We've taken on the deck-handling job for one customer's research ship and need a self-propelled transport platform for their submersible. It runs between hangar and launch frame. The submersible weighs 20 t, and aboard the platform its centre of gravity is 2.4 m above the ship's deck. It rests on four places, 1.4 m apart lengthwise and 2.7 m across, where the hull slopes at 45° and mustn't be scratched. The customer may change submersibles, so each support should shift by 250 mm lengthwise, in steps of 120 mm at most. The hangar allows 4.2 x 3.7 m, the platform's deck must stay below 950 mm (the supports may stand higher), and the deck crane limits it to 8 t empty.

The hangar is tight: it must travel in any direction and turn on the spot, at 15 m/min or better on the level. It has to drive laden at 5° of heel and stand safely at 10°. The deck isn't flat; one wheel position can lie 40 mm out of the plane of the others. No exhaust and no trailing cable, 48 V at most, and ten return trips of 50 m each way between charges. Everything outside gets salt water and hoses, so IP66.

One person drives it from a safe distance, and anyone beside it can stop it from any side. If power fails it stays put, and the crew can still steer it and tow it in. At sea it's lashed down: at least twelve points for 20 kN each, with hooks 25 mm thick. We expect to sell about five a year. This is a premium product; reliability comes before price, and the crew must be able to service it aboard.

**Design reasoning**

## What the ship asks of it

I allow 7 t for the platform, so 27 t rolls: 265 kN.

- **Driving at 5°:** 265 × sin 5° = 23 kN, plus 2 % rolling resistance, 5 kN: 28 kN.
- **Standing at 10°:** 265 × sin 10° = 46 kN.
- **Low side at 10°:** the common centre of gravity is about 1.9 m up. With wheel sets 2.2 m apart across, a low set carries 65 + 46 × 1.9 / 2.2 / 2 = 85 kN.
- **Hull supports:** 49 kN down on each, and as much outward from a 45° face. At 10° the low pair takes 57 kN each way. With the slope lengthwise and the supports at their closest, one at the low end takes 48 + 34 × 1.3 / 0.875 / 2 = 73.

## Four steered pairs of wheels

| Choice | Alternative | Why it loses |
|---|---|---|
| Two 400 x 200 wheels at each corner | One such wheel | 85 kN is 8,700 kg; the wheel is rated 7,500 |
| Cylinder low between the twins | Cylinder above the tyres | Raising its foot from 185 to 400 mm lifts the top from 807 to 1,022 mm |
| Levelling cylinders | Rigid legs | Over a bad spot two diagonal sets carry everything: 6,750 kg a wheel before any heel |
| A motor in each wheel | Twins locked together | Steering at rest scrubs them: 66 kN × 0.6 × 0.2 m = 7.9 kN m a set |
| Gel batteries | Lithium | Lithium saves mass that the 8 t limit doesn't need saved |

The pivots stand 2,600 x 2,200 mm apart. Steering through ±120° covers sideways travel and the 50° needed to turn on the spot.

## Getting the hull's load to the wheels

Four welded brackets carry sloped polyurethane pads. Each bracket has six M20 bolts and two 20 mm shear pins: 73 kN / (2 × 314 mm²) = 116 MPa. Threads and pin holes repeat every 105 mm, giving each bracket four places over 315 mm.

The force from a pad runs down at 45° and meets the deck almost at the platform's side, outside the outer beam. That beam therefore takes more than the bracket's load: 57 × 914 / 710 = 73 kN. With the brackets at their innermost places, 73 kN × 0.86 m over 290 cm³ gives about 220 MPa in the 200 x 100 x 12 box. S355 yields at 355. A lengthwise slope loads one bracket more but its neighbour less, for about the same stress. This is the highest stress that I find in the frame, and the proof load must confirm it.

## Standing on an uneven deck

The 100 mm cylinders move ±25 mm. The two at the end away from the cabinet are linked while the platform rolls at under 7° of heel or is towed, so a 40 mm error costs each 20 mm. Otherwise all four are shut off, and the platform stands on four points. A low set needs 85 kN / 7,854 mm² = 108 bar; the relief valves open at 160. That leaves room for brackets shifted to one end, where the load lies up to 160 mm off centre and adds 6 kN, and for standing obliquely to the heel, which adds another 6: 97 kN, or 124 bar.

Around each cylinder a yoke rocks ±4° on two trunnions, so that both twins carry. At 10° the side force loads the lower one more: 85 / 2 + 15 × 0.28 / 0.4 = 53 kN, or 5,400 kg. Peak drive torque pushes 16 kN into a set at deck level and bends the rod under its flange: 16 kN × 0.48 m / 62 cm³ = 124 MPa, with 17 more from the weight. Quenched and tempered, 42CrMo4 yields at 500 or more here, so even a doubling at the 3 mm root radius leaves room. Four ground flats, 72 mm across, pass the steering torque through a bronze gland, so no separate torque link is needed.

## Motors, brakes and steering

| Axis | Needed | Available |
|---|---|---|
| Traction, 8 wheels | 28 kN | 8 × 810 N m / 0.2 m = 32 kN; twice that at peak |
| Parking | 46 kN | 8 × 6 N m × 240 / 0.2 m = 58 kN |
| Steering, each set | 66 kN × 0.6 × 0.05 m = 2.0 kN m with twins counter-rolling; 2.6 for a low set at 5° with two cylinders linked | 2.2 kN m; 4.4 at peak |

Each wheel gearmotor lies largely inside a hollow spindle. Two taper roller bearings carry the hub outside it, and a toothed dog passes only torque, so the gearbox carries no wheel load. The steering gearmotor hangs from the turning plate and walks its pinion round a 108-tooth slewing ring; with the gearbox that is 864:1.

Spring brakes close without power. A handset with its own 24 V lifts them for towing, or lifts one set's brakes while a wrench turns its steering motor: 2,000 N m / 864 / 0.8 = 2.9 N m. In tow it also opens the link valve, which takes 8 × 1 A + 15 W / 24 V = 8.6 A of its 10.

## Energy, cables and hydrogen

Sixteen 6 V, 240 Ah blocks hold 23 kWh. Ten 50 m runs up a 5° slope take 28 kN × 500 m = 3.9 kWh, or about 6 at 65 % efficiency; the ten back down need no drive. All motors at their rating draw 8 × 30 + 4 × 24 = 336 A; the switchgear bears 500.

Each string has a closed box. A fan blows in low down, and two 90 mm vents in the lid give 127 cm². Natural ventilation to EN 62485-3 asks 28 × 0.05 × 24 cells × 2.4 A = 81, of the inlet too. Its 90 mm bore has only 64, so the fan must run: 20 m³/h against 0.05 × 24 × 2.4 = 2.9.

Each wheel set has its driver in the pocket above it. Motor cables pass through the slewing ring with a loop for steering and a bow beside the yoke for levelling. The oil hose runs up the steering axis.

## Pieces for five platforms a year

No piece needs a mould, a die or a casting pattern. Plate is cut, sections are sawn, and the welded steelwork is milled or bored only at its seats.

| Pieces | Material | Process and what it asks |
|---|---|---|
| Beams, rails, posts | S355 | Sawn sections, corner posts bent from plate; welded; drains before paint |
| Seat and turning plates | S355 | Flame-cut; ring seats milled, the frame's after welding |
| Deck plates, brackets, ribs | S355 | Laser-cut flat plate |
| Panels, battery boxes | S235 | Laser-cut; boxes folded and welded |
| Yokes | S355 | Welded, then bored so that axle and trunnion seats align |
| Spindles, rods | 42CrMo4 | Turned; rod flats ground and chromed |
| Hubs, barrels | S355 | Turned; barrel bore ground and plated |
| Glands, bushes | Phosphor bronze | Turned; gland broached |
| Pinions | 16MnCr5 | Hobbed, hardened, bore ground |
| Cabinet | Stainless 316 | Laser-cut, folded, TIG-welded |
| Hull pads | TPU, 95 Shore A | Machined bar on steel sleeves |

Wheels, gearmotors, slewing rings, bearings, seals, swivel eyes, drivers, valves and switchgear are bought. The radio transmitter, pendant, release handset, wheel chocks, hull straps, lifting lugs and charger are loose equipment, still to be chosen.

## Building it and reaching it aboard

The frame is welded, its seats milled, then painted. Each wheel set is built on the bench, raised from below and bolted from above. Valves, cabinet, battery boxes and cables follow, then the deck, brackets and panels.

Each wheel set's driver and seat screws lie under a corner deck plate that comes off without moving a bracket. Batteries lift out through two hatches. The hand pump and valves sit behind one end panel.

## Check against the brief

| Target | Verdict |
|---|---|
| 20 t | Met by calculation: low wheel 5,400 kg of 7,500, or 5,600 with two cylinders linked at 7° (94 / 2 + 11 × 0.28 / 0.4 = 55 kN), or 6,200 standing obliquely with the brackets at one end (97 / 2 + 17 × 0.28 / 0.4 = 60 kN); outer beam 220 MPa. Proof load to be tested |
| Hull supports | Met: 1.4 x 2.7 m at 45°, soft pads, 315 mm of shift in steps of 105 |
| 4.2 x 3.7 m | Met: 3,815 x 3,325 mm over screw heads |
| Top below 950 mm | Met: 807 mm, 820 over spare bolt heads, 896 over the strap eyes, 921 with the cylinders fully out; the hull supports reach just under 1,300 mm |
| 8 t empty | Met by estimate: about 7 t; to be weighed |
| Any direction, on the spot | Met: ±120° |
| 15 m/min | Met: 20 m/min at 3,800 motor rpm |
| Drive at 5°, stand at 10° | Motors and brakes met: 32 kN against 28; 58 against 46. Tipping met: a high set keeps 65 − 20 − 6 − 6 = 33 kN. Grip on a wet deck to be tested: 10° asks a coefficient of 46 / 261 = 0.18 |
| 40 mm out of plane | Met: 50 mm while rolling at under 7° of heel, or in tow. A limit of 5° would shut the cylinders off just where the platform must still drive. Linked, a low set at 5° takes (66 + 23 × 1.9 / 2.2) × 0.6 × 0.05 = 2.6 kN m to steer, within the peak, and at 7° carries 66 + 32 × 1.9 / 2.2 = 94 kN, or 120 bar of the relief valves' 160 |
| No exhaust or cable, 48 V, ten trips | Met: about 6 of 23 kWh |
| IP66 | To be tested |
| Remote driving, stops on all sides | Stops met: two buttons on each face. Driving by radio, or by plug-in pendant as reserve, to be tested; one driver's view of the far side is open |
| Dead: braked, steered, towed | Braking met; a tow up 5° pulls 28 kN, so it takes two end lashing bars of 20 kN each; hand steering and towing to be tested |
| Twelve lashings, 20 kN, 25 mm hooks | Met: sixteen bars, 30 mm behind each; 20 kN × 110 mm / 8 / 1,534 mm³ = 179 MPa with welded ends |
| Service aboard | Met for drivers, batteries and valves, with a hoist for covers of up to 83 kg; to change a wheel set, the platform must be lifted |
| Five a year, premium | Suited to small batches; not costed |

Trade-offs and open points:

- At 10° the motors can drive only on their peak torque, so the platform should wait there.
- While one set is steered by hand, the other brakes hold 43 kN, enough for about 9° but not 10°. So chocks first block the other wheels both ways, and hold the missing 3 kN. They may be 60 mm high at most, to pass under the panels, which hang 65 mm above the deck with the cylinders fully in.
- If the link valve is open at 10°, in tow or because it sticks, a low set carries 66 + 46 × 1.9 / 2.2 = 106 kN, and its lower wheel an estimated 106 / 2 + 18 × 0.28 / 0.4 = 66 kN, or 6,700 kg. Standing obliquely with the brackets at one end, it carries about 7,300: too near its 7,500 for an estimate, so the wheel's maker must confirm that load before release.
- The aerial hangs 45 mm above the deck, and only 20 with the cylinders fully in; its spring foot lets it give way.
- There is no obstacle scanner. The operator has to watch the path. The submersible hides the far side, and that stays open: the customer must say whether a lookout may join the one driver. If not, cameras or a scanner must be added. Transmitter and pendant must have hold-to-run travel keys: let go, and the platform stops.
- Lengthwise, only friction holds the hull on its pads. At 10° that takes a coefficient of 34 kN / 273 kN = 0.12, so the hull is tied down as well. When all brakes close at once, it pushes with 58 × 20 / 27 = 43 kN. Eight swivel eyes in spare M20 threads, rated 2 t each, hold its straps, four for each direction. At up to 45° from lengthwise a strap pulls 43 / 4 / cos 45° = 15 kN. An eye moves to another spare thread when a bracket needs its place. Which points on the submersible take the straps is still the customer's to say; release waits for that, and the model has no straps.

design.py (build123d, millimetres) builds the pieces and their assembly, and ends with product, the parts list, where each made piece names the folder of its shop programs. Its other words: bodies: what moves as one, the first standing still; joins: how the copies of a body hold; joints: a tree, each at 0 in the pose drawn; stops: copies that meet at the end of a range; couples: gears, screws, belts and cables; rolls: how it runs on the floor; cables: drawn only; order: each copy with the way it comes from, and how far; show: about six seconds of the product at work; along: threaded on before the wire is fixed; carries: the load of its use; yearly: how many are made in a year; spec: the ratings, loads, sizes and flows of such a product; drives: what moves each axis; tools: tool points with their payload. Part 1 of 5:

FILE: design.py
"""Self-propelled 20 t platform that carries a submersible on a ship's deck, on four steered twin-wheel sets."""

import math

from build123d import *


# Body
LENGTH, WIDTH, SIDE_GAP, FRAME_TOP = 3800, 3300, 90, 795
RAIL_H, RAIL_D, RAIL_T = 140, 60, 8
RAIL_Z, RAIL_BOTTOM = FRAME_TOP - RAIL_H / 2, FRAME_TOP - RAIL_H
CORNER_SIDE, CORNER_END, CORNER_R, CORNER_T = 320, 245, 70, 10
SIDE_RAIL_L, END_RAIL_L = LENGTH - 2 * CORNER_SIDE, WIDTH - 2 * CORNER_END
LUG_BOLTS = [(u, z) for u in (90, 250) for z in (385, 490, 595)]
LUG_PAD, LUG_PAD_AT = (220, 270, 20), (180, 490)
POST_H, SIDE_POST_X, SIDE_POST, END_POST = RAIL_BOTTOM - SIDE_GAP, 540, (80, 45, 8), (60, 60, 8)
RECESS_HALF = 405
SILL = (40, 40, 5)
SIDE_SILL_L, END_SILL_L = 2 * SIDE_POST_X - SIDE_POST[0], END_RAIL_L / 2 - RECESS_HALF - END_POST[0]
LEDGE, LEDGE_TOP = (420, 110, 12), 117
PANEL_LUG = (50, 40, 10)
RIB_T, RIB_PLAY, RIB_SNIPE, GUARD_X = 10, 1, 8, 420
LASH_D, LASH_HOLE, LASH_PITCH, LASH_L, LASH_OUT = 25, 25.6, 120, 140, 9  # each bar takes a 20 kN lashing, and leaves 30 for its hook
SIDE_LASHINGS, END_LASHINGS = (-1000, -335, 335, 1000), (-1335, -600, 600, 1335)
SIDE_STOPS, END_STOPS, SIDE_LAMP, END_LAMP, BUTTON_HOLE = (-1430, 1430), (-480, 480), -605, 950, 22.5
SIDE_PLATE, END_PLATE = (340, 90, 1.5), (110, 70, 1.5)

# Girders
PIVOT_X, PIVOT_Y, SEAT_HALF = 1300, 1100, 355
BEAM_W, BEAM_H, BEAM_T, BEAM_R = 100, 200, 12, 18
BEAM_Z, BEAM_BOTTOM, POCKET = FRAME_TOP - BEAM_H / 2, FRAME_TOP - BEAM_H, 2 * SEAT_HALF - BEAM_W
INNER_Y, OUTER_Y = PIVOT_Y - SEAT_HALF, PIVOT_Y + SEAT_HALF
INNER_L, OUTER_L, CROSS_L = LENGTH - 2 * RAIL_D, LENGTH - 2 * CORNER_T, 2 * INNER_Y - BEAM_W
END_CROSS_X, BAY_X = LENGTH / 2 - LEDGE[0] - BEAM_W / 2, PIVOT_X - SEAT_HALF
CROSS_X = (-END_CROSS_X, -BAY_X, 0, BAY_X, END_CROSS_X)
OUTRIGGER_X, OUTRIGGER_L = (-1530, -BAY_X, -270, 270, BAY_X, 1530), WIDTH / 2 - RAIL_D - OUTER_Y - BEAM_W / 2
WAY_D, PLUG_WAY, GROMMET_FLANGE, GROMMET_L = 25, 32, (3.5, 3), 10  # the wider way passes an M23 plug, 28 across
CABLE_D = {"switch": 7, "bus": 9, "motor": 14, "hose": 14, "lead": 14, "power": 18}
BEAM_WAYS = {"hose": (0, 735), "power": (120, 700), "bus": (170, 660)}  # inboard of the pivot, and height
RING_LANE = 118  # the stop buttons' cable runs this far behind every face
DRAIN_D = 10
EYE_Z, EYE_BAR, EYE_T, EYE_D, EYE_HOLE, EYE_BORE = 672, 40, 8, 110, 70, 58
TAB, TAB_PITCH, TAB_X, TAB_Y, LEAD_Z = (80, 195, 10), 40, (-835, -745, -655), -472, 440  # hangers of the battery leads
DUCT, DUCT_Y = (2000, 140, 55, 3), 590

# Deck
DECK_T, DECK_INSET, DECK_SEAM, DECK_JOINT = 12, 5, 728, 1  # the non-slip pattern is left to the coat
DECK_TOP = FRAME_TOP + DECK_T
RAIL_SCREW_IN = 38
SIDE_RAIL_SCREWS, END_RAIL_SCREWS = (-1500, -1150, -200, 200, 1150, 1500), (-250, 250)
INNER_SCREWS, OUTER_SCREWS, CROSS_SCREWS, INNER_SCREW_OUT = (-1780, -1150, -400, 400, 1150, 1780), (-1780, 1780), (-600, 600), 10
CORNER_LIFTS, MIDDLE_LIFTS = [(1420, 765), (1420, 1600)], [(x, y) for x in (-BAY_X, BAY_X) for y in (-400, 400)]  # M12, for lifting eyes with a short thread
DECK_SIDE_SCREWS = [*((x, WIDTH / 2 - RAIL_SCREW_IN) for x in SIDE_RAIL_SCREWS), *((x, OUTER_Y) for x in OUTER_SCREWS), *((x, INNER_Y + INNER_SCREW_OUT) for x in INNER_SCREWS)]
DECK_MID_SCREWS = [*((x, y) for x in CROSS_X for y in CROSS_SCREWS), *((s * (LENGTH / 2 - RAIL_SCREW_IN), y) for s in (-1, 1) for y in END_RAIL_SCREWS)]
HATCH, HATCH_X, HATCH_JOINT, HATCH_BAR_Y = (850, 1040, DECK_T), (-BAY_X / 2, BAY_X / 2), 2, 540  # over each battery box
HATCH_SCREW_X, HATCH_SCREW_Y, HATCH_LIFTS = (-350, 0, 350), 500, [(0, -400), (0, 400)]
HATCH_SCREWS = [(x, s * HATCH_SCREW_Y) for s in (-1, 1) for x in HATCH_SCREW_X]

# Panels
PANEL_T, PANEL_H, PANEL_JOINT, PANEL_EDGE = 3, POST_H, 3, 20
SIDE_PANEL_L, END_PANEL_L, END_PANEL_X = 2 * SIDE_POST_X, 1065, 947.5
PANEL_SCREW_Z = (SIDE_GAP + PANEL_EDGE, RAIL_BOTTOM - PANEL_EDGE)
VENT, VENT_PITCH, VENT_ROWS, VENT_Z = 22, 33.3, 11, 368
END_VENTS, MIDDLE_VENTS, SIDE_VENTS, SHORT_VENTS, SHORT_VENT_X, BLIND_FIELD = 24, 28, 22, 16, -188, (12, 5)
INSET, INSET_R, INSET_PLATE = (350, 95), 15, (380, 125, 2)
SLOT, SLOT_R, SLOT_X, SLOT_Z = (210, 475), 35, -745, 375
SERVICE_PANEL_L, SERVICE_VENTS, SERVICE_SCREW_Z = 2 * END_PANEL_X - END_PANEL_L, 18, (160, 600)
NICHE_W, NICHE_D, NICHE_T = 240, 120, 6
NICHE_Z, NICHE_HOLE, NICHE_SCREW = {"isolator": 470, "socket": 270}, 72, 48
ISOLATOR, ISOLATOR_GLAND_Y, ISOLATOR_TAP = (280, 150, 110), 38, 14

# Brackets: u runs inward from the side, v up from the deck
BRACKET_X = (-650, 750)
FOOT, BACK, CAP, WEB_T = (270, 420, 15), (160, 405, 15), (69, 160, 15), 20
FACE, PAD, FACE_ANGLE, PAD_PEAK = (560, 160, 15), (560, 140, 30), 45, (85, 490)
WEB_HOLES = [(122, 144, 155), (76, 288, 80), (263, 85, 80)]
BOLT_PITCH, BOLT_ROWS, BOLT_COLUMNS, FOOT_WASHER = 105, (105, 285, 385), 6, (21, 37, 3)  # a bracket can be shifted by whole pitches
FOOT_BOLTS = [(s * BOLT_PITCH, u) for s in (-1, 1) for u in BOLT_ROWS]
SHEAR_PIN, SHEAR_U = (20, 50), 335  # two share the 49 kN that push a bracket outward; they are fast in its foot and move with it
SHEAR_PINS = [(s * BOLT_PITCH / 2, SHEAR_U) for s in (-1, 1)]
PAD_SCREWS, PAD_SINK, PAD_EDGE = [(x, y) for x in (-200, 200) for y in (-45, 45)], 15, 4
PAD_SLEEVE_D, PAD_HOLE, PAD_BORE, WASHER = 16, 16.5, 22, (10.5, 20, 2)
BACKING_L, BACKING_T, BACKING_X = 585, 25, (BRACKET_X[0] + 0.5 * BOLT_PITCH, BRACKET_X[1] - 1.5 * BOLT_PITCH)
BACKING_COLUMNS = [(k - (BOLT_COLUMNS - 1) / 2) * BOLT_PITCH for k in range(BOLT_COLUMNS)]
GRID_BOLTS = [(mid + x, u) for mid in BACKING_X for x in BACKING_COLUMNS for u in BOLT_ROWS]  # deck and backing offer each bracket four places
GRID_PINS = [(mid + x + BOLT_PITCH / 2, SHEAR_U) for mid in BACKING_X for x in BACKING_COLUMNS[:-1]]
SPARE_BOLTS, SPARE_PINS = ([(x, u) for x, u in grid if all(abs(x - at) > FOOT[0] / 2 for at in BRACKET_X)] for grid in (GRID_BOLTS, GRID_PINS))
HULL_EYE, HULL_EYES = (60, 26, 30, 7), [(x, BOLT_ROWS[0]) for x in (-440, -335, 435, 540)]  # for the hull's straps, in spare threads between the brackets
OUTER_BACKING_U, INNER_BACKING_U = RAIL_D + OUTRIGGER_L / 2, WIDTH / 2 - PIVOT_Y

# Steering
STEER_RANGE, STEER_STOP = 120, 125
SEAT, SEAT_T, SEAT_R, SEAT_HOLE, DRIP_LIP, PILOT = 760, 30, 40, 310, 330, 3  # the lip drops deck water inside the slewing ring, clear of its raceway
SEAT_Z = BEAM_BOTTOM - SEAT_T
SWITCH_WAYS = [(-290, -30), (-290, 30)]
SEAT_DRAINS, SEAT_DRAIN_D = [(x, y) for x in (-285, 285) for y in (-285, 285)], 8
SEAT_BEAM_DRAINS, BEAM_DRAIN_WAY = [(-270, 0), (270, 0)], 14  # they go on through the seat plate, outside the gear guard
GUARD_R, GUARD_T, GUARD_H = 360, 6, 50
MODULE, RING_TEETH, PINION_TEETH, SHIFT, BACKLASH = 5, 108, 15, 0.3, 0.25
CENTRES = MODULE * (RING_TEETH + PINION_TEETH) / 2
RING_H, RING_STEP, RING_FACE, RING_PILOT, RING_RACE, RING_BORE, RING_BALL = 64, 8, 40, 520, 440, 335, 20
RING_BOLTS, OUTER_PCD, INNER_PCD = 20, 490, 385
RING_Z = SEAT_Z + PILOT - RING_H
TABLE_T, TABLE_D, LOBE_W, LOBE_L, LOBE_R, TABLE_BORE = 30, 460, 190, 400, 30, 40
TABLE_Z = RING_Z + PILOT - TABLE_T
TABLE_WAYS = [(-125, 54), (125, -54), (125, 54)]
TABLE_DRAIN_D, TABLE_DRAIN_PCD, BORE_DRAIN = 20, 314, (210, 10, 8)  # four holes at the foot of the slewing ring, and a channel over the rod's flange
STEER_SPIGOT, STEER_PCD, STEER_FLANGE, STEER_BOX_L, STEER_RATIO = 110, 155, (176, 15), 162, 120
PINION_Z, PINION_H, PINION_SPLINE = 510, 43, (32, 38, 6)  # ISO 14, 8 x 32 x 38: 58 MPa on the flanks at the peak torque
PINION_BORE, PINION_ROOT_R, SPLINES, SPLINE_R, RETAINER = PINION_SPLINE[0], 2, 8, 0.5, (50, 8)
BLOCK, BLOCK_X = 40, 300
SWITCH, SWITCH_Z, SWITCH_PITCH, SWITCH_BACK, PLUNGER = (16, 50, 30), 17, 20, 2, 7  # it trips 3 before the block is met
SWITCH_HOLES = (SWITCH_Z - SWITCH_PITCH / 2, SWITCH_Z + SWITCH_PITCH / 2)

# Levelling and rocking
STROKE, ROCK, TRUNNION_Z = 25, 4, 280
BORE, ROD_D, ROD_FLATS, ROD_FLANGE, ROD_PCD, ROD_SCREWS, OIL_WAY = 100, 99, 72, (170, 25), 130, 8, 12
ROD_TOP, ROD_COLLAR, ROD_END, RUN_OUT = TABLE_Z + PILOT, 2, 3, 3
PISTON_D, PISTON_L, PISTON_BORE, PISTON_THREAD, PISTON_PITCH, PISTON_NUT_L = 99.2, 85, 70, 64, 2, 43  # M64 x 2; its band keeps it 0.4 off the bore
SPANNER_HOLES, SPANNER_D = [(-39, 0), (39, 0)], 6
GUIDE_T, GUIDE_PLAY, GUIDE_R = 80, 0.1, 2  # four ground flats, 68 wide, bear over 71: 20 MPa at the rated steering torque, 40 at its peak
GREASE_GROOVE, BREATHER_Z, AIR_WAY_AT, AIR_WAY_D = (104, 36, 5), 20, (43, 0), 5
WIPER, WIPER_R, WIPER_T, WIPER_GRIP, WIPER_SEAT, WIPER_PLATE_T, WIPER_GAP = 95, 8.5, 4, 0.4, (100, 3.4), 4, 1.5  # square, like the rod
WIPER_SCREWS, WIPER_TAP = [(x, y) for x in (-62, 62) for y in (-26, 26)], 10
BARREL_TOP = ROD_TOP - ROD_FLANGE[1] - ROD_COLLAR - STROKE - WIPER_PLATE_T - 1 - GUIDE_T
PISTON_Z = BARREL_TOP - STROKE - PISTON_L
SEAL_GROOVE, BAND_GROOVE = (84.5, 62, 6.3), (97, 8, 40)  # diameter, height above the piston's face, width
ROD_RELIEF, ROD_GROOVE, MOUTH_GROOVE = (61, 40, 5), (65.2, 54, 4), (107.5, 114.5, 2)
PORT, PORT_PITCH, PORT_DEPTH = 16.66, 1.337, 15  # G3/8
BARREL_D, BARREL_L, BARREL_DEPTH, HEAD_D, HEAD_L, HEAD_X, HEAD_Y = 124, 158, PISTON_L + 2 * STROKE, 200, 108, 180, 141.9
GUIDE_SCREWS, GUIDE_TAP = [(x, y) for x in (-55, 55) for y in (-50, 50)], 26
GUIDE_DOWELS, GUIDE_PIN = [(x, y) for x in (-72, 72) for y in (-30, 30)], (20, 40)
PIN_D, PIN_L, PIN_FLANGE, PIN_PCD = 60, 53, (104, 10), 82
BUSH_D, BUSH_L, BUSH_FLANGE = 68, 27, (80, 2.4)
YOKE_X, YOKE_Y, YOKE_BOTTOM, YOKE_TOP, CHEEK_T, CHEEK_L, YOKE_END_T = 93, 75, 80, 335, 20, 260, 25
GREASE_PORT, GREASE_PITCH, GREASE_CORE, GREASE_DEPTH = 9.73, 0.907, 8.8, 10  # G1/8

# Wheels and hubs, along the axle from the middle of the set
WHEEL_D, WHEEL_W, TRACK, RIM_D, DISC_T = 400, 200, 400, 340, 16
AXLE_Z, WHEEL_IN, WHEEL_OUT = WHEEL_D / 2, (TRACK - WHEEL_W) / 2, (TRACK + WHEEL_W) / 2
BEARING_BORE, BEARING_D, BEARING_W, BEARING_AT = 170, 230, 38, (126, 224)  # 32934
SPINDLE_AT, SPINDLE_NOSE, SPINDLE_BORE, SPIGOT, SPINDLE_FLANGE, SPINDLE_PCD = YOKE_Y + CHEEK_T, 252, 130, (150, 8), (240, 27), 210
NUT_D, NUT_W, NUT_PITCH, RELIEF = 200, 26, 3, (165, 218, 5)  # M170 x 3
HUB_D, HUB_END, SEAL_LAND, SEAL_D, SEAL_W, SEAL_SEAT, WHEEL_PCD = 296, 234, 250, 280, 15, 119, 264
FACE_GROOVES, FACE_GROOVE_DEPTH = {"Inner": (159.5, 166.5), "Outer": (226.5, 233.5)}, 2  # two O-rings in the yoke's cheek shut the spindle's screws in; their threads have sealant
BOX_GROOVE = (125.2, 91, 4)  # the O-ring on the gearbox's spigot shuts the spindle's bore
DISC_FACE, RIM_BORE = HUB_END + DISC_T, 308
CUP_AT, CUP_FLOOR, CUP_END, CUP_BORE, CUP_D, CUP_T, CUP_GROOVE = 226, 340, 372, 206, 220, 14, (225.2, 228.5, 4)
DOG_AT, DOG_T, DOG_FLOAT, DOG_MODULE, DOG_TEETH, DOG_BACKLASH, DOG_ROOT_R = 338, 22, 3, 4, 26, 0.5, 1.8
DOG_SPLINE, DOG_PULLERS = (56, 65, 10), [(-40, 0), (40, 0)]  # ISO 14, 8 x 56 x 65; two M6 threads to draw it out
CIRCLIP, CIRCLIP_GROOVE, SPLINE_L = (62, 74, 2.5), 2.65, 28  # DIN 471, 65 x 2.5
COVER_D, COVER_T, COVER_SEAT, COVER_PCD, COVER_TAP, COVER_GROOVE = 172, 6, (124, 8), 150, 14, (119.2, 366.5, 4)
MOTOR_AT, NOSE_PCD, BOX_D, BOX_L, OUTPUT_D, WHEEL_RATIO = 140, 148, 168, 72, 75, 240
MOTOR_D, MOTOR_L, MOTOR_SHAFT, TAIL_L, STEER_MOTOR = 124, 85, 15, 63, 130
PLUG_DROP, PLUG_BACK, PLUG_REACH, PLUG_D = 42, 90, 20, 26  # M23; its plug is 78 long
HAND_HEXAGON, HAND_BOSS, HAND_PLUG = (10, 13), (34, 15), (24, 6)  # the steering motor's hand drive, under an M24 x 1.5 plug

# Batteries
CELL, CELL_POLE, POLE_D, POLE_H, POLE_TAP, CELL_PLAY = (311, 183, 340), 105, 26, 18, 12, 4
TAPE, TAPE_Z = (25, 3), 15  # foam round each pocket takes up the block's play
FUSE, FUSE_STUD, POLE_CAP = (20, 20, 22), 10, (32, 36)
TRAY_X, TRAY_T, TRAY_STOP, DIVIDER_L = (-480, 480), 4, (600, 50, 6), 150
CELL_PITCH = [side + CELL_PLAY + TRAY_STOP[2] for side in CELL[:2]]  # each block has a pocket of its own, and 10 of air to the next
TRAY = (2 * (CELL_PITCH[0] + TRAY_T) - TRAY_STOP[2], 860, 434)
BEARER, BEARER_Y, BEARER_TOP = (100, 60, 8), 400, 160
BEARER_L, HANGER_L = 2 * BAY_X + BEAM_W, BEAM_BOTTOM - BEARER_TOP
TRAY_SCREWS = [(x, y) for x in (-240, 240) for y in (-BEARER_Y, BEARER_Y)]
CELL_Z, TRAY_TOP = BEARER_TOP + TRAY_T, BEARER_TOP + TRAY[2]
CLAMP, PACKING, PACKING_GAP, TIE_L, TIE_TOP = (830, 40, 40), (760, 40, 6), 4, 420, 565
TRAY_RIM, LID_SEAL_W, LID = (TRAY[0] + 60, TRAY[1] + 60), 14, (TRAY[0] + 72, TRAY[1] + 72, 20)
LID_SCREWS = [*((s * (TRAY_RIM[0] / 2 - 11), y) for s in (-1, 1) for y in (-330, 0, 330)), *((x, s * (TRAY_RIM[1] / 2 - 11)) for s in (-1, 1) for x in (-170, 170))]
LINK_RISE, INNER_POLE = 52, CELL_PITCH[0] / 2 - CELL_POLE
TRAY_GLANDS = [(-INNER_POLE, CELL[2] + POLE_H + FUSE[2] / 2), (INNER_POLE, CELL[2] + POLE_H + LINK_RISE)]  # plus and minus, above the floor
FAN_AT, AIR_HOLE, HOOD, HOOD_FLANGE, FAN_BOX, FAN_GLAND = (-200, 110), 100, (116, 140, 60), (150, 150, 4), (70, 44, 30), (16, 14)
HOOD_SCREWS = [(x, y) for x in (-66, 66) for y in (-60, 60)]
OUTLETS_AT, OUTLET_BORE = [(-200, -330), (200, 330)], 90  # in the lid, so that hydrogen rises out by itself: 127 cm2, where EN 62485-3 asks 81
COWL_D, COWL_WALL, COWL_FLANGE, COWL_RISER, COWL_SKIRT, COWL_H, COWL_PCD = 146, 3, 12, 60, 45, 88, 120

# Cabinet: x to the right and y up from its middle, z outward from its back
DOOR, DOOR_BACK, CABINET_Z, CASE_T = (760, 490, 35), 105, 384, 2
CASE, RIM_T, RIM_W, GASKET_T, GASKET_GAP = (744, 474, 240), 6, 20, 4, 2.7
DOOR_T, DOOR_GASKET_T, DOOR_GASKET_W, DOOR_GAP = 3, 8, 12, 5  # the stiff door squeezes its soft gasket by 30 to 36 % all round, between the upper screws too
DOOR_SHOULDER, LID_SHOULDER = DOOR_T + DOOR_GAP, CASE_T + GASKET_GAP
DOOR_AT = CASE[2] + RIM_T + DOOR_SHOULDER
DOOR_LOCKS, LOCK_LUG, LOCK_THREAD, SHOULDER_HOLE = [(-285, 187), (285, 187), (-315, -180), (0, -180), (315, -180)], 30, 7, 10.5
CASE_DRAIN, CASE_DRAIN_D = (0, 120), 16
DISPLAY, DISPLAY_AT, DISPLAY_HOLE, SCREEN = (155, 130, 7), (-78, 106), (135, 110), (112, 84)
BUTTONS = [(-302 + 33 * k, y) for y in (123, 61) for k in range(4)]
UNDER_X, UNDER_Z, PENDANT_D, PENDANT_DROP = {"aerial": 147, "pendant": 220}, 190, 56, 38
LANYARD_EYE, LANYARD_X, LANYARD_Y = (24, 22, 3), 335, {"case": 200, "door": 150}
MOUNT, MOUNT_STUD, MOUNT_X, MOUNT_Z = (40, 30), 23, RECESS_HALF - LEDGE[1] / 2, (45, 195)
BACKPLATE, BACKPLATE_Y, BACKPLATE_Z = (680, 310, 5), 6, 16
BACKPLATE_POSTS = [(x, BACKPLATE_Y + y) for x in (-325, 325) for y in (-140, 140)]
GLAND_FROM, GLAND_Y, GLAND_PITCH = -242, -192, 44
GLANDS = ["valve", "stop in", "stop out", "bus 2", "bus 4", "bus 3", "bus 1", "plus", "minus", "power 2", "power 4", "power 3", "power 1", "fans"]
GLAND_X = {name: GLAND_FROM + k * GLAND_PITCH for k, name in enumerate(GLANDS)}
GLAND_D = {name: 25 if name[0] in "pm" else 16 for name in GLANDS}
HORN_AT = (-295, GLAND_Y)  # in the back wall, in the row of the glands
DEVICES = {  # place on the backplate and size
    "Main fuse": ((70, -40), (40, 90, 45)), "Main contactor": ((-75, -18), (70, 80, 90)), "Minus contactor": ((-75, -108), (70, 80, 90)),
    "Distribution block": ((220, -45), (180, 100, 50)), "Bus terminals": ((-250, -2), (110, 50, 45)),
    "Converter": ((-225, -85), (150, 80, 50)), "Controller": ((0, 85), (160, 100, 50)), "Radio receiver": ((165, 85), (100, 90, 45)),
    "Safety relay": ((-135, 85), (45, 100, 110)), "Heater": ((280, 85), (50, 90, 45))}
DEVICE_EAR, DEVICE_FOOT = 8, 3
BOARD, BOARD_AT, BOARD_Z = (120, 90, 1.6), (-245, 85), 12
BOARD_HOLE, BOARD_R, BOARD_PLUG_H = 3.2, 3, 12
BOARD_HOLES = [(x, y) for x in (-54, 0, 54) for y in (-39, 39)]
BOARD_PLUGS = {"supply": (-40, -37), "valve": (-17, -37), "lamps 1": (12, -37), "lamps 2": (36, -37), "heater": (-40, 37), "safety": (-17, 37), "controller": (29, 37), "fans": (44, 22)}
DRIVER, DRIVER_Z, DRIVER_SCREWS = (240, 150, 50), 700, [(x, y) for x in (-135, 135) for y in (-50, 50)]
DRIVER_PORTS = {"left": (-40, 45), "steer": (0, 45), "right": (40, 45), "power": (0, 0), "bus": (0, -40), "limit 1": (95, -50), "limit 2": (-95, -50)}
PORT_L = 18
SHELF, VALVE, VALVE_FOOT, VALVE_SCREWS, VALVE_PORTS = (760, 220, 8), (200, 90, 90), 12, [(-85, 0), (85, 0)], (-60, -20, 20, 60)
COIL, COIL_X, PUMP, PUMP_X, PUMP_SCREWS, PUMP_PORTS = (38, 60), 54, (110, 120, 190), -215, [(-70, 0), (70, 0)], [(-25, 60), (25, 60)]

# Fasteners: pitch, clearance hole, socket head. All screws but the door's go in with threadlocker
PITCH = {3: 0.5, 4: 0.7, 5: 0.8, 6: 1, 8: 1.25, 10: 1.5, 12: 1.75, 16: 2, 20: 2.5}
CLEAR = {3: 3.4, 4: 4.5, 5: 5.5, 6: 6.6, 8: 9, 10: 11, 12: 13.5, 16: 17.5, 20: 22}
HEAD = {3: 5.5, 4: 7, 5: 8.5, 6: 10, 8: 13, 10: 16, 12: 18, 16: 24, 20: 30}
HEXAGON = {8: (13, 5.3, 6.8), 20: (30, 12.5, 18)}  # across flats, head, nut
SUNK_HEAD, SINK_D = {5: 11.2, 8: 17.92, 10: 22.4}, {5: 11.4, 8: 18.4, 10: 22.8}  # ISO 10642
SEAL_WASHER = (8.7, 14, 1)
PIN_SEAT, PIN_SLIP = 19.98, 20.1  # N7, a press fit for a hardened pin of 20, and the hole that it lifts out of
STANDOFF_D = {3: 4.2, 6: 8.7}
TOP, BASE = (Align.CENTER, Align.CENTER, Align.MAX), (Align.CENTER, Align.CENTER, Align.MIN)
UNDERSIDE = Plane((0, 0, 0), (1, 0, 0), (0, 0, -1))


def circle_of(pcd, count, start=0.0):
    return [(pcd / 2 * math.cos(a), pcd / 2 * math.sin(a)) for a in (math.radians(start + 360 * k / count) for k in range(count))]


OUTER_BOLTS, INNER_BOLTS = circle_of(OUTER_PCD, RING_BOLTS, 9), circle_of(INNER_PCD, RING_BOLTS, 9)
ROD_BOLTS, STEER_BOLTS, PIN_BOLTS = circle_of(ROD_PCD, ROD_SCREWS, 22.5), circle_of(STEER_PCD, 4), circle_of(PIN_PCD, 4, 45)
SPINDLE_BOLTS, WHEEL_BOLTS = circle_of(SPINDLE_PCD, 8, 22.5), circle_of(WHEEL_PCD, 8, 22.5)
NOSE_BOLTS, COVER_BOLTS, COWL_BOLTS = circle_of(NOSE_PCD, 6), circle_of(COVER_PCD, 4, 45), circle_of(COWL_PCD, 4, 45)
ROD_DOWEL, TABLE_DRAINS = (0, ROD_PCD / 2), circle_of(TABLE_DRAIN_PCD, 4)
BEAM_DRAIN_WAYS = [(s * SEAT_HALF, y) for s in (-1, 1) for y, _ in SEAT_BEAM_DRAINS]


# Sketches and features that several pieces share

def half_section(corners):
    """Half the section of a round piece, from its (diameter, z) corners."""
    with BuildSketch(Plane.XZ) as section:
        Polygon(*[(d / 2, z) for d, z in corners], align=None)
    return section.sketch


def turned(corners):
    with BuildPart() as part:
        revolve(half_section(corners), Axis.Z)
    return part.part


def sleeve(bore, outside, start, end, edge=0.5):
    """The corners of a ring with broken edges."""
    return [(bore + 2 * edge, start), (outside - 2 * edge, start), (outside, start + edge), (outside, end - edge), (outside - 2 * edge, end), (bore + 2 * edge, end), (bore, end - edge), (bore, start + edge)]


def holes(points, d, depth=None, face=Plane.XY):
    with Locations(face), Locations(*points):
        Hole(d / 2, depth)


def blind_holes(points, d, depth, core, drilled, face):
    """Tapped or reamed to depth, in a drilled hole that runs on to its point."""
    tool = turned([(0, 0), (d, 0), (d, -depth), (core, -depth), (core, -drilled), (0, -drilled - core / 2 * math.tan(math.radians(20)))])
    with Locations(face), Locations(*points):
        add(tool, mode=Mode.SUBTRACT)


def tapped_holes(points, d, depth, face):
    blind_holes(points, d, depth, d - PITCH[d], depth + 3 * PITCH[d], face)


def plate(size, bores=(), radius=0):
    """A flat rectangle on z = 0 with (x, y, diameter) holes."""
    with BuildPart() as part:
        with BuildSketch():
            RectangleRounded(*size[:2], radius) if radius else Rectangle(*size[:2])
            for x, y, d in bores:
                with Locations((x, y)):
                    Circle(d / 2, mode=Mode.SUBTRACT)
        extrude(amount=size[2])
    return part.part


def box_section(w, h, wall, radius):
    with BuildSketch(Plane.YZ) as section:
        RectangleRounded(w, h, radius)
        RectangleRounded(w - 2 * wall, h - 2 * wall, radius - wall, mode=Mode.SUBTRACT)
    return section.sketch


def channel_section(w, h, wall):
    with BuildSketch(Plane.YZ) as section:
        Rectangle(w, h, align=(Align.CENTER, Align.MIN))
        with Locations((0, wall)):
            Rectangle(w - 2 * wall, h, align=(Align.CENTER, Align.MIN), mode=Mode.SUBTRACT)
    return section.sketch


def angle_section(w, h, wall):
    with BuildSketch(Plane.YZ) as section:
        Polygon((0, 0), (w, 0), (w, wall), (wall, wall), (wall, h), (0, h), align=None)
    return section.sketch


def folded_section(w, h, t, plane):
    """A U folded from sheet; the inside radius is 1.5 thicknesses."""
    with BuildSketch(plane) as section:
        RectangleRounded(w, 2 * h, 2.5 * t)
        RectangleRounded(w - 2 * t, 2 * (h - t), 1.5 * t, mode=Mode.SUBTRACT)
        Rectangle(w, h, align=(Align.CENTER, Align.MIN), mode=Mode.SUBTRACT)
    return section.sketch.moved(Location(plane.y_dir * h))


def folded_box(size, t):
    """Four sides folded up from a floor on z = 0."""
    # Corner welds close the open edges and the bend reliefs watertight; they aren't drawn
    (l, w, h), bend, inside = size, 2.5 * t, t + 0.2
    with BuildPart() as part:
        extrude(folded_section(w, h, t, Plane.YZ), l / 2 - bend, both=True)
        extrude(folded_section(l, h, t, Plane.XZ), w / 2 - bend, both=True)
        with BuildSketch(Plane.XY.offset(bend + t)):
            with GridLocations(0, w - t, 1, 2):
                Rectangle(l - 2 * inside, t)
            with GridLocations(l - t, 0, 2, 1):
                Rectangle(t, w - 2 * inside)
        extrude(amount=h - bend - t)
    return part.part


def involute_flank(module, teeth, shift, thinning, root, tip):
    """A flank of 20 degrees, as radii with their angles from the tooth's middle."""
    pitch, pressure = module * teeth / 2, math.radians(20)
    base, involute = pitch * math.cos(pressure), lambda a: math.tan(a) - a
    half = (module * (math.pi / 2 + 2 * shift * math.tan(pressure)) - thinning) / (2 * pitch) + involute(pressure)
    foot = max(base, root)
    return [(r, half - involute(math.acos(base / r))) for r in (foot + (tip - foot) * (k / 4) ** 1.5 for k in range(5))]


def gear_outline(teeth, shift, thinning, root_radius=0, module=MODULE):
    """Involute teeth, the first on +x."""
    tip, root = module * (teeth / 2 + 1 + shift), module * (teeth / 2 - 1.25 + shift)
    flank = involute_flank(module, teeth, shift, thinning, root, tip)
    foot = flank[0][0]
    at = lambda r, a: (r * math.cos(a), r * math.sin(a))
    step, edges = 2 * math.pi / teeth, []
    for a in (k * step for k in range(teeth)):
        up, down = [at(r, a - w) for r, w in flank], [at(r, a + w) for r, w in flank[::-1]]
        edges += [Edge.make_spline(up), Edge.make_three_point_arc(up[-1], at(tip, a), down[0]), Edge.make_spline(down)]
        gap = [at(root, a + flank[0][1]), at(root, a + step / 2), at(root, a + step - flank[0][1])]
        edges.append(Edge.make_three_point_arc(*gap))
        if foot > root:
            edges += [Edge.make_line(down[-1], gap[0]), Edge.make_line(gap[2], at(foot, a + step - flank[0][1]))]
    face = Face(Wire(edges))
    return face.fillet_2d(root_radius, [v for v in face.vertices() if math.hypot(v.X, v.Y) < root + 0.01]) if root_radius else face


def spline_slots(spline):
    """The slots of a straight-sided spline in a hub."""
    with BuildSketch() as slots, PolarLocations(0, SPLINES // 2, angular_range=180):
        RectangleRounded(*spline[1:], SPLINE_R)
    return slots.sketch


def spline_shaft(spline):
    """Its shaft, which slides in it."""
    minor, major, width = spline
    with BuildSketch() as shaft:
        Circle(minor / 2 - 0.015)
        with PolarLocations(0, SPLINES // 2, angular_range=180):
            Rectangle(major - 2 * SPLINE_R, width - 0.04)
    return shaft.sketch


# Frame: sawn sections lie along x

def beam(length, deck_screws, drains=((0, 0),)):
    with BuildPart() as part:
        extrude(box_section(BEAM_W, BEAM_H, BEAM_T, BEAM_R), length / 2, both=True)
        if deck_screws:
            holes(deck_screws, 8, BEAM_T + 1, Plane.XY.offset(BEAM_H / 2))
        holes(drains, DRAIN_D, BEAM_T + 1, Plane.XY.offset(-BEAM_H / 2))
    return part.part


OUTER_BEAM_TAPS, CROSS_BEAM_TAPS = [(x, 0) for x in OUTER_SCREWS], [(y, 0) for y in CROSS_SCREWS]
INNER_BEAM_TAPS = [(x, INNER_SCREW_OUT) for x in INNER_SCREWS]
RING_WAYS = [(s * (LENGTH / 2 - RING_LANE), RAIL_Z - BEAM_Z) for s in (-1, 1)]
INNER_BEAM_WAYS = [*RING_WAYS, *((s * (PIVOT_X - inboard), z - BEAM_Z) for s in (-1, 1) for inboard, z in BEAM_WAYS.values())]
SEAT_BEAM_TAPS = [(x, y + DRIVER_Z - BEAM_Z) for x, y in DRIVER_SCREWS]


def make_outer_beam():
    with BuildPart() as part:
        add(beam(OUTER_L, OUTER_BEAM_TAPS))
        holes(RING_WAYS, WAY_D, face=Plane.XZ)
    return part.part


def make_inner_beam():
    with BuildPart() as part:
        add(beam(INNER_L, INNER_BEAM_TAPS))
        holes(INNER_BEAM_WAYS, WAY_D, face=Plane.XZ)
    return part.part


def make_cross_beam():
    return beam(CROSS_L, CROSS_BEAM_TAPS)


def make_seat_beam():
    return beam(POCKET, [], SEAT_BEAM_DRAINS)


def make_driver_beam():
    with BuildPart() as part:
        add(make_seat_beam())
        holes(SEAT_BEAM_TAPS, 8, BEAM_T + 1, Plane.XZ.offset(BEAM_W / 2))
    return part.part


def rail(length, buttons, deck_screws):
    with BuildPart() as part:
        extrude(channel_section(RAIL_H, RAIL_D, RAIL_T), length / 2, both=True)
        holes([(x, 0) for x in buttons], BUTTON_HOLE)
        holes([(x, RAIL_D - RAIL_SCREW_IN) for x in deck_screws], 8, RAIL_T + 1, Plane.XZ.offset(-RAIL_H / 2))
    return part.part


def make_side_rail():
    return rail(SIDE_RAIL_L, (*SIDE_STOPS, SIDE_LAMP), SIDE_RAIL_SCREWS)


def make_end_rail():
    return rail(END_RAIL_L, (*END_STOPS, END_LAMP), END_RAIL_SCREWS)


CORNER_SIDE_TAPS = [(LENGTH / 2 - 1.5 * SIDE_PANEL_L + PANEL_EDGE, z - SIDE_GAP) for z in PANEL_SCREW_Z]
CORNER_END_TAPS = [(WIDTH / 2 - END_PANEL_X - END_PANEL_L / 2 + PANEL_EDGE, z - SIDE_GAP) for z in PANEL_SCREW_Z]
CORNER_LUG_HOLES = [(u, z - SIDE_GAP) for u, z in LUG_BOLTS]


def make_corner_post_a():
    with BuildPart() as part:
        with BuildSketch() as plan:
            Rectangle(CORNER_SIDE, CORNER_END, align=Align.MIN)
            fillet(plan.vertices().sort_by_distance((0, 0))[0], CORNER_R)
            with BuildSketch(mode=Mode.SUBTRACT) as room:
                with Locations((CORNER_T, CORNER_T)):
                    Rectangle(CORNER_SIDE, CORNER_END, align=Align.MIN)
                fillet(room.vertices().sort_by_distance((0, 0))[0], CORNER_R - CORNER_T)
        extrude(amount=FRAME_TOP - SIDE_GAP)
        holes(CORNER_LUG_HOLES, CLEAR[20], CORNER_T + 1, Plane.XZ)
        holes(CORNER_SIDE_TAPS, 8, CORNER_T + 1, Plane.XZ)
        holes(CORNER_END_TAPS, 8, CORNER_T + 1, Plane.YZ)
    return part.part


def make_corner_post_b():
    with BuildPart() as part:
        add(make_corner_post_a())
        mirror(about=Plane.YZ, mode=Mode.REPLACE)
    return part.part


LUG_PAD_TAPS = [(u - LUG_PAD_AT[0], z - LUG_PAD_AT[1]) for u, z in LUG_BOLTS]


def make_lug_pad():
    """Behind a corner post, with the threads for a lifting lug."""
    return plate(LUG_PAD, [(x, y, 20) for x, y in LUG_PAD_TAPS])


POST_SCREW_X = (-POST_H / 2 + PANEL_EDGE, POST_H / 2 - PANEL_EDGE)
SIDE_POST_TAPS = [(x, y) for x in POST_SCREW_X for y in (-PANEL_EDGE, PANEL_EDGE)]
END_POST_TAPS = [(x, END_PANEL_X - END_PANEL_L / 2 + PANEL_EDGE - RECESS_HALF) for x in POST_SCREW_X]


def make_side_post():
    with BuildPart() as part:
        extrude(channel_section(*SIDE_POST), POST_H / 2, both=True)
        holes(SIDE_POST_TAPS, 8)
    return part.part


def make_end_post():
    with BuildPart() as part:
        extrude(angle_section(*END_POST), POST_H / 2, both=True)
        holes(END_POST_TAPS, 8)
    return part.part


def angle_bar(section, length):
    with BuildPart() as part:
        extrude(angle_section(*section), length / 2, both=True)
    return part.part


def make_ledge_hanger():
    return angle_bar(END_POST, POST_H)


def make_side_sill():
    return angle_bar(SILL, SIDE_SILL_L)


def make_end_sill():
    return angle_bar(SILL, END_SILL_L)


HATCH_BAR_L, HATCH_BAR_TAPS = BAY_X - BEAM_W, [(x, HATCH_BAR_Y - HATCH_SCREW_Y) for x in HATCH_SCREW_X]


def make_hatch_bar():
    with BuildPart() as part:
        add(angle_bar(END_POST, HATCH_BAR_L))
        holes(HATCH_BAR_TAPS, 8)
    return part.part


CABINET_BACK = DOOR_BACK + DOOR_AT
LEDGE_HOLES = [(LEDGE[0] / 2 - CABINET_BACK + z, 0, CLEAR[8]) for z in MOUNT_Z]


def make_ledge():
    return plate(LEDGE, LEDGE_HOLES)


def make_panel_lug():
    return plate(PANEL_LUG, [(0, 0, 8)])


OUTRIGGER_WAY = (RING_LANE - OUTER_BACKING_U, 0)


def make_outrigger():
    return plate((OUTRIGGER_L, RAIL_H, RIB_T), [(*OUTRIGGER_WAY, WAY_D)])


RIB_H, RIB_D = RAIL_H - 2 * RAIL_T - RIB_PLAY, RAIL_D - RAIL_T


def rib_outline(top):
    """Stands in the top rail, sniped at its root; top is its depth at the upper flange."""
    with BuildSketch() as outline:
        Polygon((RIB_SNIPE, -RIB_H / 2), (RIB_D, -RIB_H / 2), (RIB_D, 0), (top, RIB_H / 2), (RIB_SNIPE, RIB_H / 2), (0, RIB_H / 2 - RIB_SNIPE), (0, RIB_SNIPE - RIB_H / 2), align=None)
    return outline.sketch


def make_lashing_rib():
    with BuildPart() as part:
        extrude(rib_outline(RIB_D), RIB_T)
        holes([(RIB_D - LASH_OUT, 0)], LASH_HOLE)
    return part.part


def make_guard_rib():
    with BuildPart() as part:
        extrude(rib_outline(RIB_D / 2), RIB_T)
    return part.part


def make_lashing_bar():
    with BuildPart() as part:
        Cylinder(LASH_D / 2, LASH_L)
    return part.part


INNER_BACKING_TAPS = [(x, u - INNER_BACKING_U) for u in BOLT_ROWS[1:] for x in BACKING_COLUMNS]
OUTER_BACKING_TAPS = [(x, BOLT_ROWS[0] - OUTER_BACKING_U) for x in BACKING_COLUMNS]
BACKING_PINS = [(x + BOLT_PITCH / 2, SHEAR_U - INNER_BACKING_U) for x in BACKING_COLUMNS[:-1]]


def make_inner_backing():
    return plate((BACKING_L, POCKET, BACKING_T), [*((x, y, 20) for x, y in INNER_BACKING_TAPS), *((x, y, PIN_SLIP) for x, y in BACKING_PINS)])


def make_outer_backing():
    return plate((BACKING_L, OUTRIGGER_L, BACKING_T), [(x, y, 20) for x, y in OUTER_BACKING_TAPS])


def make_seat_plate():
    with BuildPart() as part:
        add(plate((SEAT, SEAT, SEAT_T), [(0, 0, SEAT_HOLE)], SEAT_R))
        with BuildSketch():
            Circle(RING_PILOT / 2 + 0.05)
            Circle(DRIP_LIP / 2, mode=Mode.SUBTRACT)
        extrude(amount=PILOT, mode=Mode.SUBTRACT)
        holes(OUTER_BOLTS, CLEAR[16])
        holes(SWITCH_WAYS, WAY_D)
        holes(SEAT_DRAINS, SEAT_DRAIN_D)
        holes(BEAM_DRAIN_WAYS, BEAM_DRAIN_WAY)
    return part.part


def make_gear_guard():
    return turned([(2 * GUARD_R, 0), (2 * (GUARD_R + GUARD_T), 0), (2 * (GUARD_R + GUARD_T), GUARD_H), (2 * GUARD_R, GUARD_H)])


BLOCK_H, BLOCK_TAP = SEAT_Z - TABLE_Z, 12


def make_stop_block():
    with BuildPart() as part:
        Box(BLOCK, BLOCK, BLOCK_H, align=BASE)
        tapped_holes([(0, z) for z in SWITCH_HOLES], 4, BLOCK_TAP, Plane.YZ.offset(BLOCK / 2))
    return part.part


def make_cable_eye():
    with BuildPart() as part:
        with BuildSketch():
            Rectangle(EYE_BAR, POCKET)
            Circle(EYE_D / 2)
            Circle(EYE_HOLE / 2, mode=Mode.SUBTRACT)
        extrude(amount=EYE_T)
    return part.part


TAB_Z = BEAM_BOTTOM - TAB[1] / 2
TAB_WAYS = [(s * TAB_PITCH / 2, LEAD_Z - TAB_Z) for s in (-1, 1)]


def make_cable_hanger():
    return plate(TAB, [(x, y, WAY_D) for x, y in TAB_WAYS])


def make_cable_duct():
    with BuildPart() as part:
        extrude(folded_section(*DUCT[1:], Plane.YZ), DUCT[0] / 2, both=True)
    return part.part


BEARER_TAPS = [(tray + x, 0) for tray in TRAY_X for x in (TRAY_SCREWS[0][0], 0, TRAY_SCREWS[-1][0])]
BEARER_DRAINS = [(-BAY_X, 0), (BAY_X, 0)]  # each hanger drains into the bearer, whose ends are open
BEARER_R = 1.5 * BEARER[2]


def make_bearer():
    with BuildPart() as part:
        extrude(box_section(*BEARER, BEARER_R), BEARER_L / 2, both=True)
        holes(BEARER_TAPS, 8, BEARER[2] + 1, Plane.XY.offset(BEARER[1] / 2))
        holes(BEARER_DRAINS, DRAIN_D, BEARER[2] + 1, Plane.XY.offset(BEARER[1] / 2))
    return part.part


def make_bearer_hanger():
    with BuildPart() as part:
        extrude(box_section(*BEARER, BEARER_R), HANGER_L / 2, both=True)
        holes([(0, 0)], DRAIN_D, BEARER[2] + 1, Plane.XY.offset(BEARER[1] / 2))
    return part.part


NICHE_H = POST_H - SILL[2]
NICHE_MID = RAIL_BOTTOM - NICHE_H / 2
NICHE_BORES = [(0, z - NICHE_MID) for z in NICHE_Z.values()]
NICHE_TAPS = [(0, NICHE_BORES[1][1] + s * NICHE_SCREW) for s in (-1, 1)]
ISOLATOR_SCREWS = [(x, y) for x in (-NICHE_SCREW, NICHE_SCREW) for y in (-NICHE_SCREW, NICHE_SCREW)]
NICHE_HOLES = [(x, NICHE_BORES[0][1] + y) for x, y in ISOLATOR_SCREWS]


def make_charging_niche():
    with BuildPart() as part:
        extrude(folded_section(NICHE_W, NICHE_D, NICHE_T, Plane.XZ), NICHE_H / 2, both=True)
        holes(NICHE_BORES, NICHE_HOLE)
        holes(NICHE_HOLES, CLEAR[6])
        holes(NICHE_TAPS, 6)
    return part.part


# Deck and panels

DECK_SIDE_W = WIDTH / 2 - DECK_INSET - DECK_SEAM
DECK_CORNER_SCREWS = [(x, y) for x, y in DECK_SIDE_SCREWS if x > BAY_X]


def deck_side_holes(side):
    """Sunk screws, bolts and shear pins of the brackets' deck plate on the +y (1) or -y (-1) side."""
    return [(x, side * y) for x, y in DECK_SIDE_SCREWS if abs(x) < BAY_X], [(x, side * (WIDTH / 2 - u)) for x, u in (*GRID_BOLTS, *GRID_PINS)]


def sunk_holes(points, top, d=8):
    with Locations(Plane.XY.offset(top)), Locations(*points):
        CounterSinkHole(CLEAR[d] / 2, SINK_D[d] / 2, counter_sink_angle=90)


def deck_side(side):
    screws, bolts = deck_side_holes(side)
    with BuildPart() as part:
        with BuildSketch(), Locations((0, side * (DECK_SEAM + DECK_SIDE_W / 2))):
            Rectangle(2 * (BAY_X - DECK_JOINT), DECK_SIDE_W)
        extrude(amount=DECK_T)
        holes(bolts, CLEAR[20])
        sunk_holes(screws, DECK_T)
    return part.part


def make_near_deck_plate():
    return deck_side(-1)


def make_far_deck_plate():
    return deck_side(1)


def make_corner_deck_plate_a():
    # The hatch over a wheel set: driver, cables and seat screws are reached without moving a bracket
    with BuildPart() as part:
        with BuildSketch() as plan:
            with Locations((BAY_X, DECK_SEAM)):
                Rectangle(LENGTH / 2 - DECK_INSET - BAY_X, DECK_SIDE_W, align=Align.MIN)
            fillet(plan.vertices().sort_by_distance((0, 0))[-1], CORNER_R - DECK_INSET)
        extrude(amount=DECK_T)
        holes(CORNER_LIFTS, 12)
        sunk_holes(DECK_CORNER_SCREWS, DECK_T)
    return part.part


def make_corner_deck_plate_b():
    with BuildPart() as part:
        add(make_corner_deck_plate_a())
        mirror(about=Plane.YZ, mode=Mode.REPLACE)
    return part.part


def make_middle_deck_plate():
    with BuildPart() as part:
        Box(LENGTH - 2 * DECK_INSET, 2 * (DECK_SEAM - DECK_JOINT), DECK_T, align=BASE)
        with BuildSketch(), Locations(*[(x, 0) for x in HATCH_X]):
            RectangleRounded(HATCH[0] + 2 * HATCH_JOINT, HATCH[1] + 2 * HATCH_JOINT, DECK_T + HATCH_JOINT)
        extrude(amount=DECK_T, mode=Mode.SUBTRACT)
        holes(MIDDLE_LIFTS, 12)
        sunk_holes(DECK_MID_SCREWS, DECK_T)
    return part.part


def make_blanking_plug():
    """Lies flush in a shear pin's spare hole"""
    return turned([(0, 2 - DECK_T), (CLEAR[20] - 2, 2 - DECK_T), (CLEAR[20] + 0.6, 4 - DECK_T), (CLEAR[20] + 0.6, 0), (0, 0)])


def make_battery_hatch():
    """83 kg. Its joint and its threads for lifting eyes air the bay at its highest point."""
    with BuildPart() as part:
        add(plate(HATCH, radius=DECK_T))
        holes(HATCH_LIFTS, 12)
        sunk_holes(HATCH_SCREWS, DECK_T)
    return part.part


PANEL_Z = SIDE_GAP + PANEL_H / 2
VENT_Y = VENT_Z - PANEL_Z


def panel_screws(length):
    low, high = (z - PANEL_Z for z in PANEL_SCREW_Z)
    return [*((s * (length / 2 - PANEL_EDGE), y) for s in (-1, 1) for y in (low, high)), (0, high)]


def vent_holes(columns, middle=0, blind=(0, 0)):
    spots = [(c - (columns - 1) / 2, r - (VENT_ROWS - 1) / 2) for r in range(VENT_ROWS) for c in range(columns)]
    return [(middle + c * VENT_PITCH, VENT_Y + r * VENT_PITCH) for c, r in spots if abs(c) > blind[0] / 2 or abs(r) > blind[1] / 2]

def panel(length, vents, windows=(), screws=None):
    with BuildPart() as part:
        with BuildSketch():
            RectangleRounded(length - PANEL_JOINT, PANEL_H, PANEL_T)
            with Locations(*vents):
                Rectangle(VENT, VENT, mode=Mode.SUBTRACT)
            with Locations(*(screws or panel_screws(length))):
                Circle(CLEAR[8] / 2, mode=Mode.SUBTRACT)
            for at, size, radius in windows:
                with Locations(at):
                    RectangleRounded(*size, radius, mode=Mode.SUBTRACT)
        extrude(amount=PANEL_T)
    return part.part


def make_end_panel():
    return panel(END_PANEL_L, vent_holes(END_VENTS, blind=BLIND_FIELD), [((0, VENT_Y), INSET, INSET_R)])


def make_side_panel():
    return panel(SIDE_PANEL_L, vent_holes(SIDE_VENTS))


def make_middle_panel():
    return panel(SIDE_PANEL_L, vent_holes(MIDDLE_VENTS))


def make_charging_panel():
    return panel(SIDE_PANEL_L, vent_holes(SHORT_VENTS, SHORT_VENT_X), [((SLOT_X + SIDE_PANEL_L, SLOT_Z - PANEL_Z), SLOT, SLOT_R)])


SERVICE_SCREWS = [(s * (RECESS_HALF - PANEL_LUG[0] / 2), z - PANEL_Z) for s in (-1, 1) for z in SERVICE_SCREW_Z]


def make_service_panel():
    return panel(SERVICE_PANEL_L, vent_holes(SERVICE_VENTS), screws=SERVICE_SCREWS)


def make_inset_plate():
    return plate(INSET_PLATE, radius=INSET_R)


def make_side_rating_plate():
    return plate(SIDE_PLATE, radius=4)


def make_end_rating_plate():
    return plate(END_PLATE, radius=4)


# Brackets

DOWN_SLOPE = Vector(math.cos(math.radians(FACE_ANGLE)), -math.sin(math.radians(FACE_ANGLE)))
OFF_SLOPE = Vector(-DOWN_SLOPE.Y, DOWN_SLOPE.X)
WEB_PEAK = Vector(PAD_PEAK) - OFF_SLOPE * (PAD[2] + FACE[2])
FOOT_PINS = [(x, u - FOOT[1] / 2, PIN_SEAT) for x, u in SHEAR_PINS]
WEB_TIP, FACE_MID = WEB_PEAK + DOWN_SLOPE * FACE[0], WEB_PEAK + DOWN_SLOPE * FACE[0] / 2


def make_bracket_foot():
    return plate(FOOT, [*((x, u - FOOT[1] / 2, CLEAR[20]) for x, u in FOOT_BOLTS), *FOOT_PINS], 10)


def make_bracket_web():
    heel = WEB_TIP - OFF_SLOPE * ((WEB_TIP.Y - FOOT[2]) / OFF_SLOPE.Y)
    with BuildPart() as part:
        with BuildSketch():
            Polygon((BACK[2], FOOT[2]), heel, WEB_TIP, WEB_PEAK, (BACK[2], FOOT[2] + BACK[1]), align=None)
        extrude(amount=WEB_T)
        for u, v, d in WEB_HOLES:
            holes([(u, v)], d)
    return part.part


def make_bracket_back():
    return plate(BACK)


def make_bracket_cap():
    return plate(CAP)


def make_bracket_face():
    return plate(FACE, [(x, y, 10) for x, y in PAD_SCREWS])


def make_bracket_pad():
    with BuildPart() as part:
        Box(*PAD, align=BASE)
        chamfer(part.edges().group_by(Axis.Z)[-1], PAD_EDGE)
        with Locations(Plane.XY.offset(PAD[2])), Locations(*PAD_SCREWS):
            CounterBoreHole(PAD_HOLE / 2, PAD_BORE / 2, PAD_SINK)
    return part.part


def make_hull_eye():
    # Its bolt, swivel and ring are drawn as one
    d, height, ring, bar = HULL_EYE
    with BuildPart() as part:
        revolve(half_section([*shank(20, 35), (20, 0), (d, 0), (d, height), (0, height)]), Axis.Z)
        with Locations((0, 0, height + ring - 4)):
            Torus(ring, bar, rotation=(90, 0, 0))
    return part.part


# Steering

def table_outline():
    with BuildSketch() as outline:
        Circle(TABLE_D / 2)
        Rectangle(LOBE_L, LOBE_W, align=(Align.MIN, Align.CENTER))
        fillet(outline.vertices().filter_by(lambda v: abs(abs(v.Y) - LOBE_W / 2) < 0.01), LOBE_R)
    return outline.sketch


TABLE_GROOVE = (RING_BORE - 5, RING_RACE + 0.1)


def make_turning_plate():
    with BuildPart() as part:
        extrude(table_outline(), TABLE_T)
        with BuildSketch(Plane.XY.offset(TABLE_T)):
            Circle(TABLE_GROOVE[1] / 2)
            Circle(TABLE_GROOVE[0] / 2, mode=Mode.SUBTRACT)
        extrude(amount=-PILOT, mode=Mode.SUBTRACT)
        Cylinder(ROD_FLANGE[0] / 2 + 0.05, PILOT, align=BASE, mode=Mode.SUBTRACT)
        with BuildSketch():
            SlotOverall(*BORE_DRAIN[:2])
        extrude(amount=BORE_DRAIN[2], mode=Mode.SUBTRACT)
        holes(TABLE_DRAINS, TABLE_DRAIN_D)
        holes([*INNER_BOLTS, *ROD_BOLTS], CLEAR[16])
        holes([ROD_DOWEL], 10.05)
        holes([(0, 0)], TABLE_BORE)
        holes(TABLE_WAYS, PLUG_WAY)
        holes([(CENTRES, 0)], STEER_SPIGOT + 0.05)
        holes([(CENTRES + x, y) for x, y in STEER_BOLTS], 10)
    return part.part


PINION_TIP = MODULE * (PINION_TEETH + 2 + 2 * SHIFT)


def make_pinion():
    with BuildPart() as part:
        extrude(gear_outline(PINION_TEETH, SHIFT, BACKLASH / 2, PINION_ROOT_R), PINION_H)
        revolve(half_section(sleeve(PINION_BORE, PINION_TIP + 0.02, 0, PINION_H, 1)), Axis.Z, mode=Mode.INTERSECT)
        extrude(spline_slots(PINION_SPLINE), PINION_H, mode=Mode.SUBTRACT)
    return part.part


RETAINER_PROFILE = [(CLEAR[10], 0), (RETAINER[0] - 1, 0), (RETAINER[0], 0.5), (RETAINER[0], RETAINER[1] - 1), (RETAINER[0] - 2, RETAINER[1]), (SINK_D[10], RETAINER[1]), (CLEAR[10], RETAINER[1] - (SINK_D[10] - CLEAR[10]) / 2)]


def make_pinion_retainer():
    return turned(RETAINER_PROFILE)


def make_ring_gear():
    """The toothed outer ring of the slewing ring."""
    with BuildPart() as part:
        extrude(gear_outline(RING_TEETH, -SHIFT, BACKLASH / 2), RING_FACE)
        revolve(half_section(sleeve(RING_RACE - 20, RING_PILOT, RING_FACE - 2, RING_H - RING_STEP, 1)), Axis.Z)
        Cylinder(RING_RACE / 2 + 0.05, RING_H, align=BASE, mode=Mode.SUBTRACT)
        with Locations((0, 0, RING_H / 2 - RING_STEP)):
            Torus(RING_RACE / 2, RING_BALL / 2 + 0.04, mode=Mode.SUBTRACT)
        holes(OUTER_BOLTS, 16)
    return part.part


def make_inner_ring():
    # Its row of balls is drawn as one with it, and the lip seals are left out
    with BuildPart() as part:
        revolve(half_section(sleeve(RING_BORE, RING_RACE, 0, RING_H - RING_STEP, 1)), Axis.Z)
        with Locations((0, 0, RING_H / 2)):
            Torus(RING_RACE / 2, RING_BALL / 2)
        holes(INNER_BOLTS, 16)
    return part.part


def make_limit_switch():
    with BuildPart() as part:
        with Locations((0, SWITCH_BACK - BLOCK / 2, 0)):
            Box(*SWITCH, align=(Align.MIN, Align.MIN, Align.CENTER))
        with Locations((SWITCH[0] / 2, SWITCH_BACK - BLOCK / 2, 0)):
            Cylinder(4, PLUNGER, rotation=(90, 0, 0), align=BASE)
        holes([(0, z - SWITCH_Z) for z in SWITCH_HOLES], CLEAR[4], face=Plane.YZ)
    return part.part


# Levelling cylinder: rod and piston stand on the piston's face, the barrel on its bottom

ROD_L = ROD_TOP - PISTON_Z
FLANGE_AT, FLATS_TO = ROD_L - ROD_FLANGE[1], ROD_L - ROD_FLANGE[1] - ROD_COLLAR
ROD_FIT, ROD_SEAT_AT = PISTON_BORE - 0.04, ROD_RELIEF[1] + ROD_RELIEF[2]
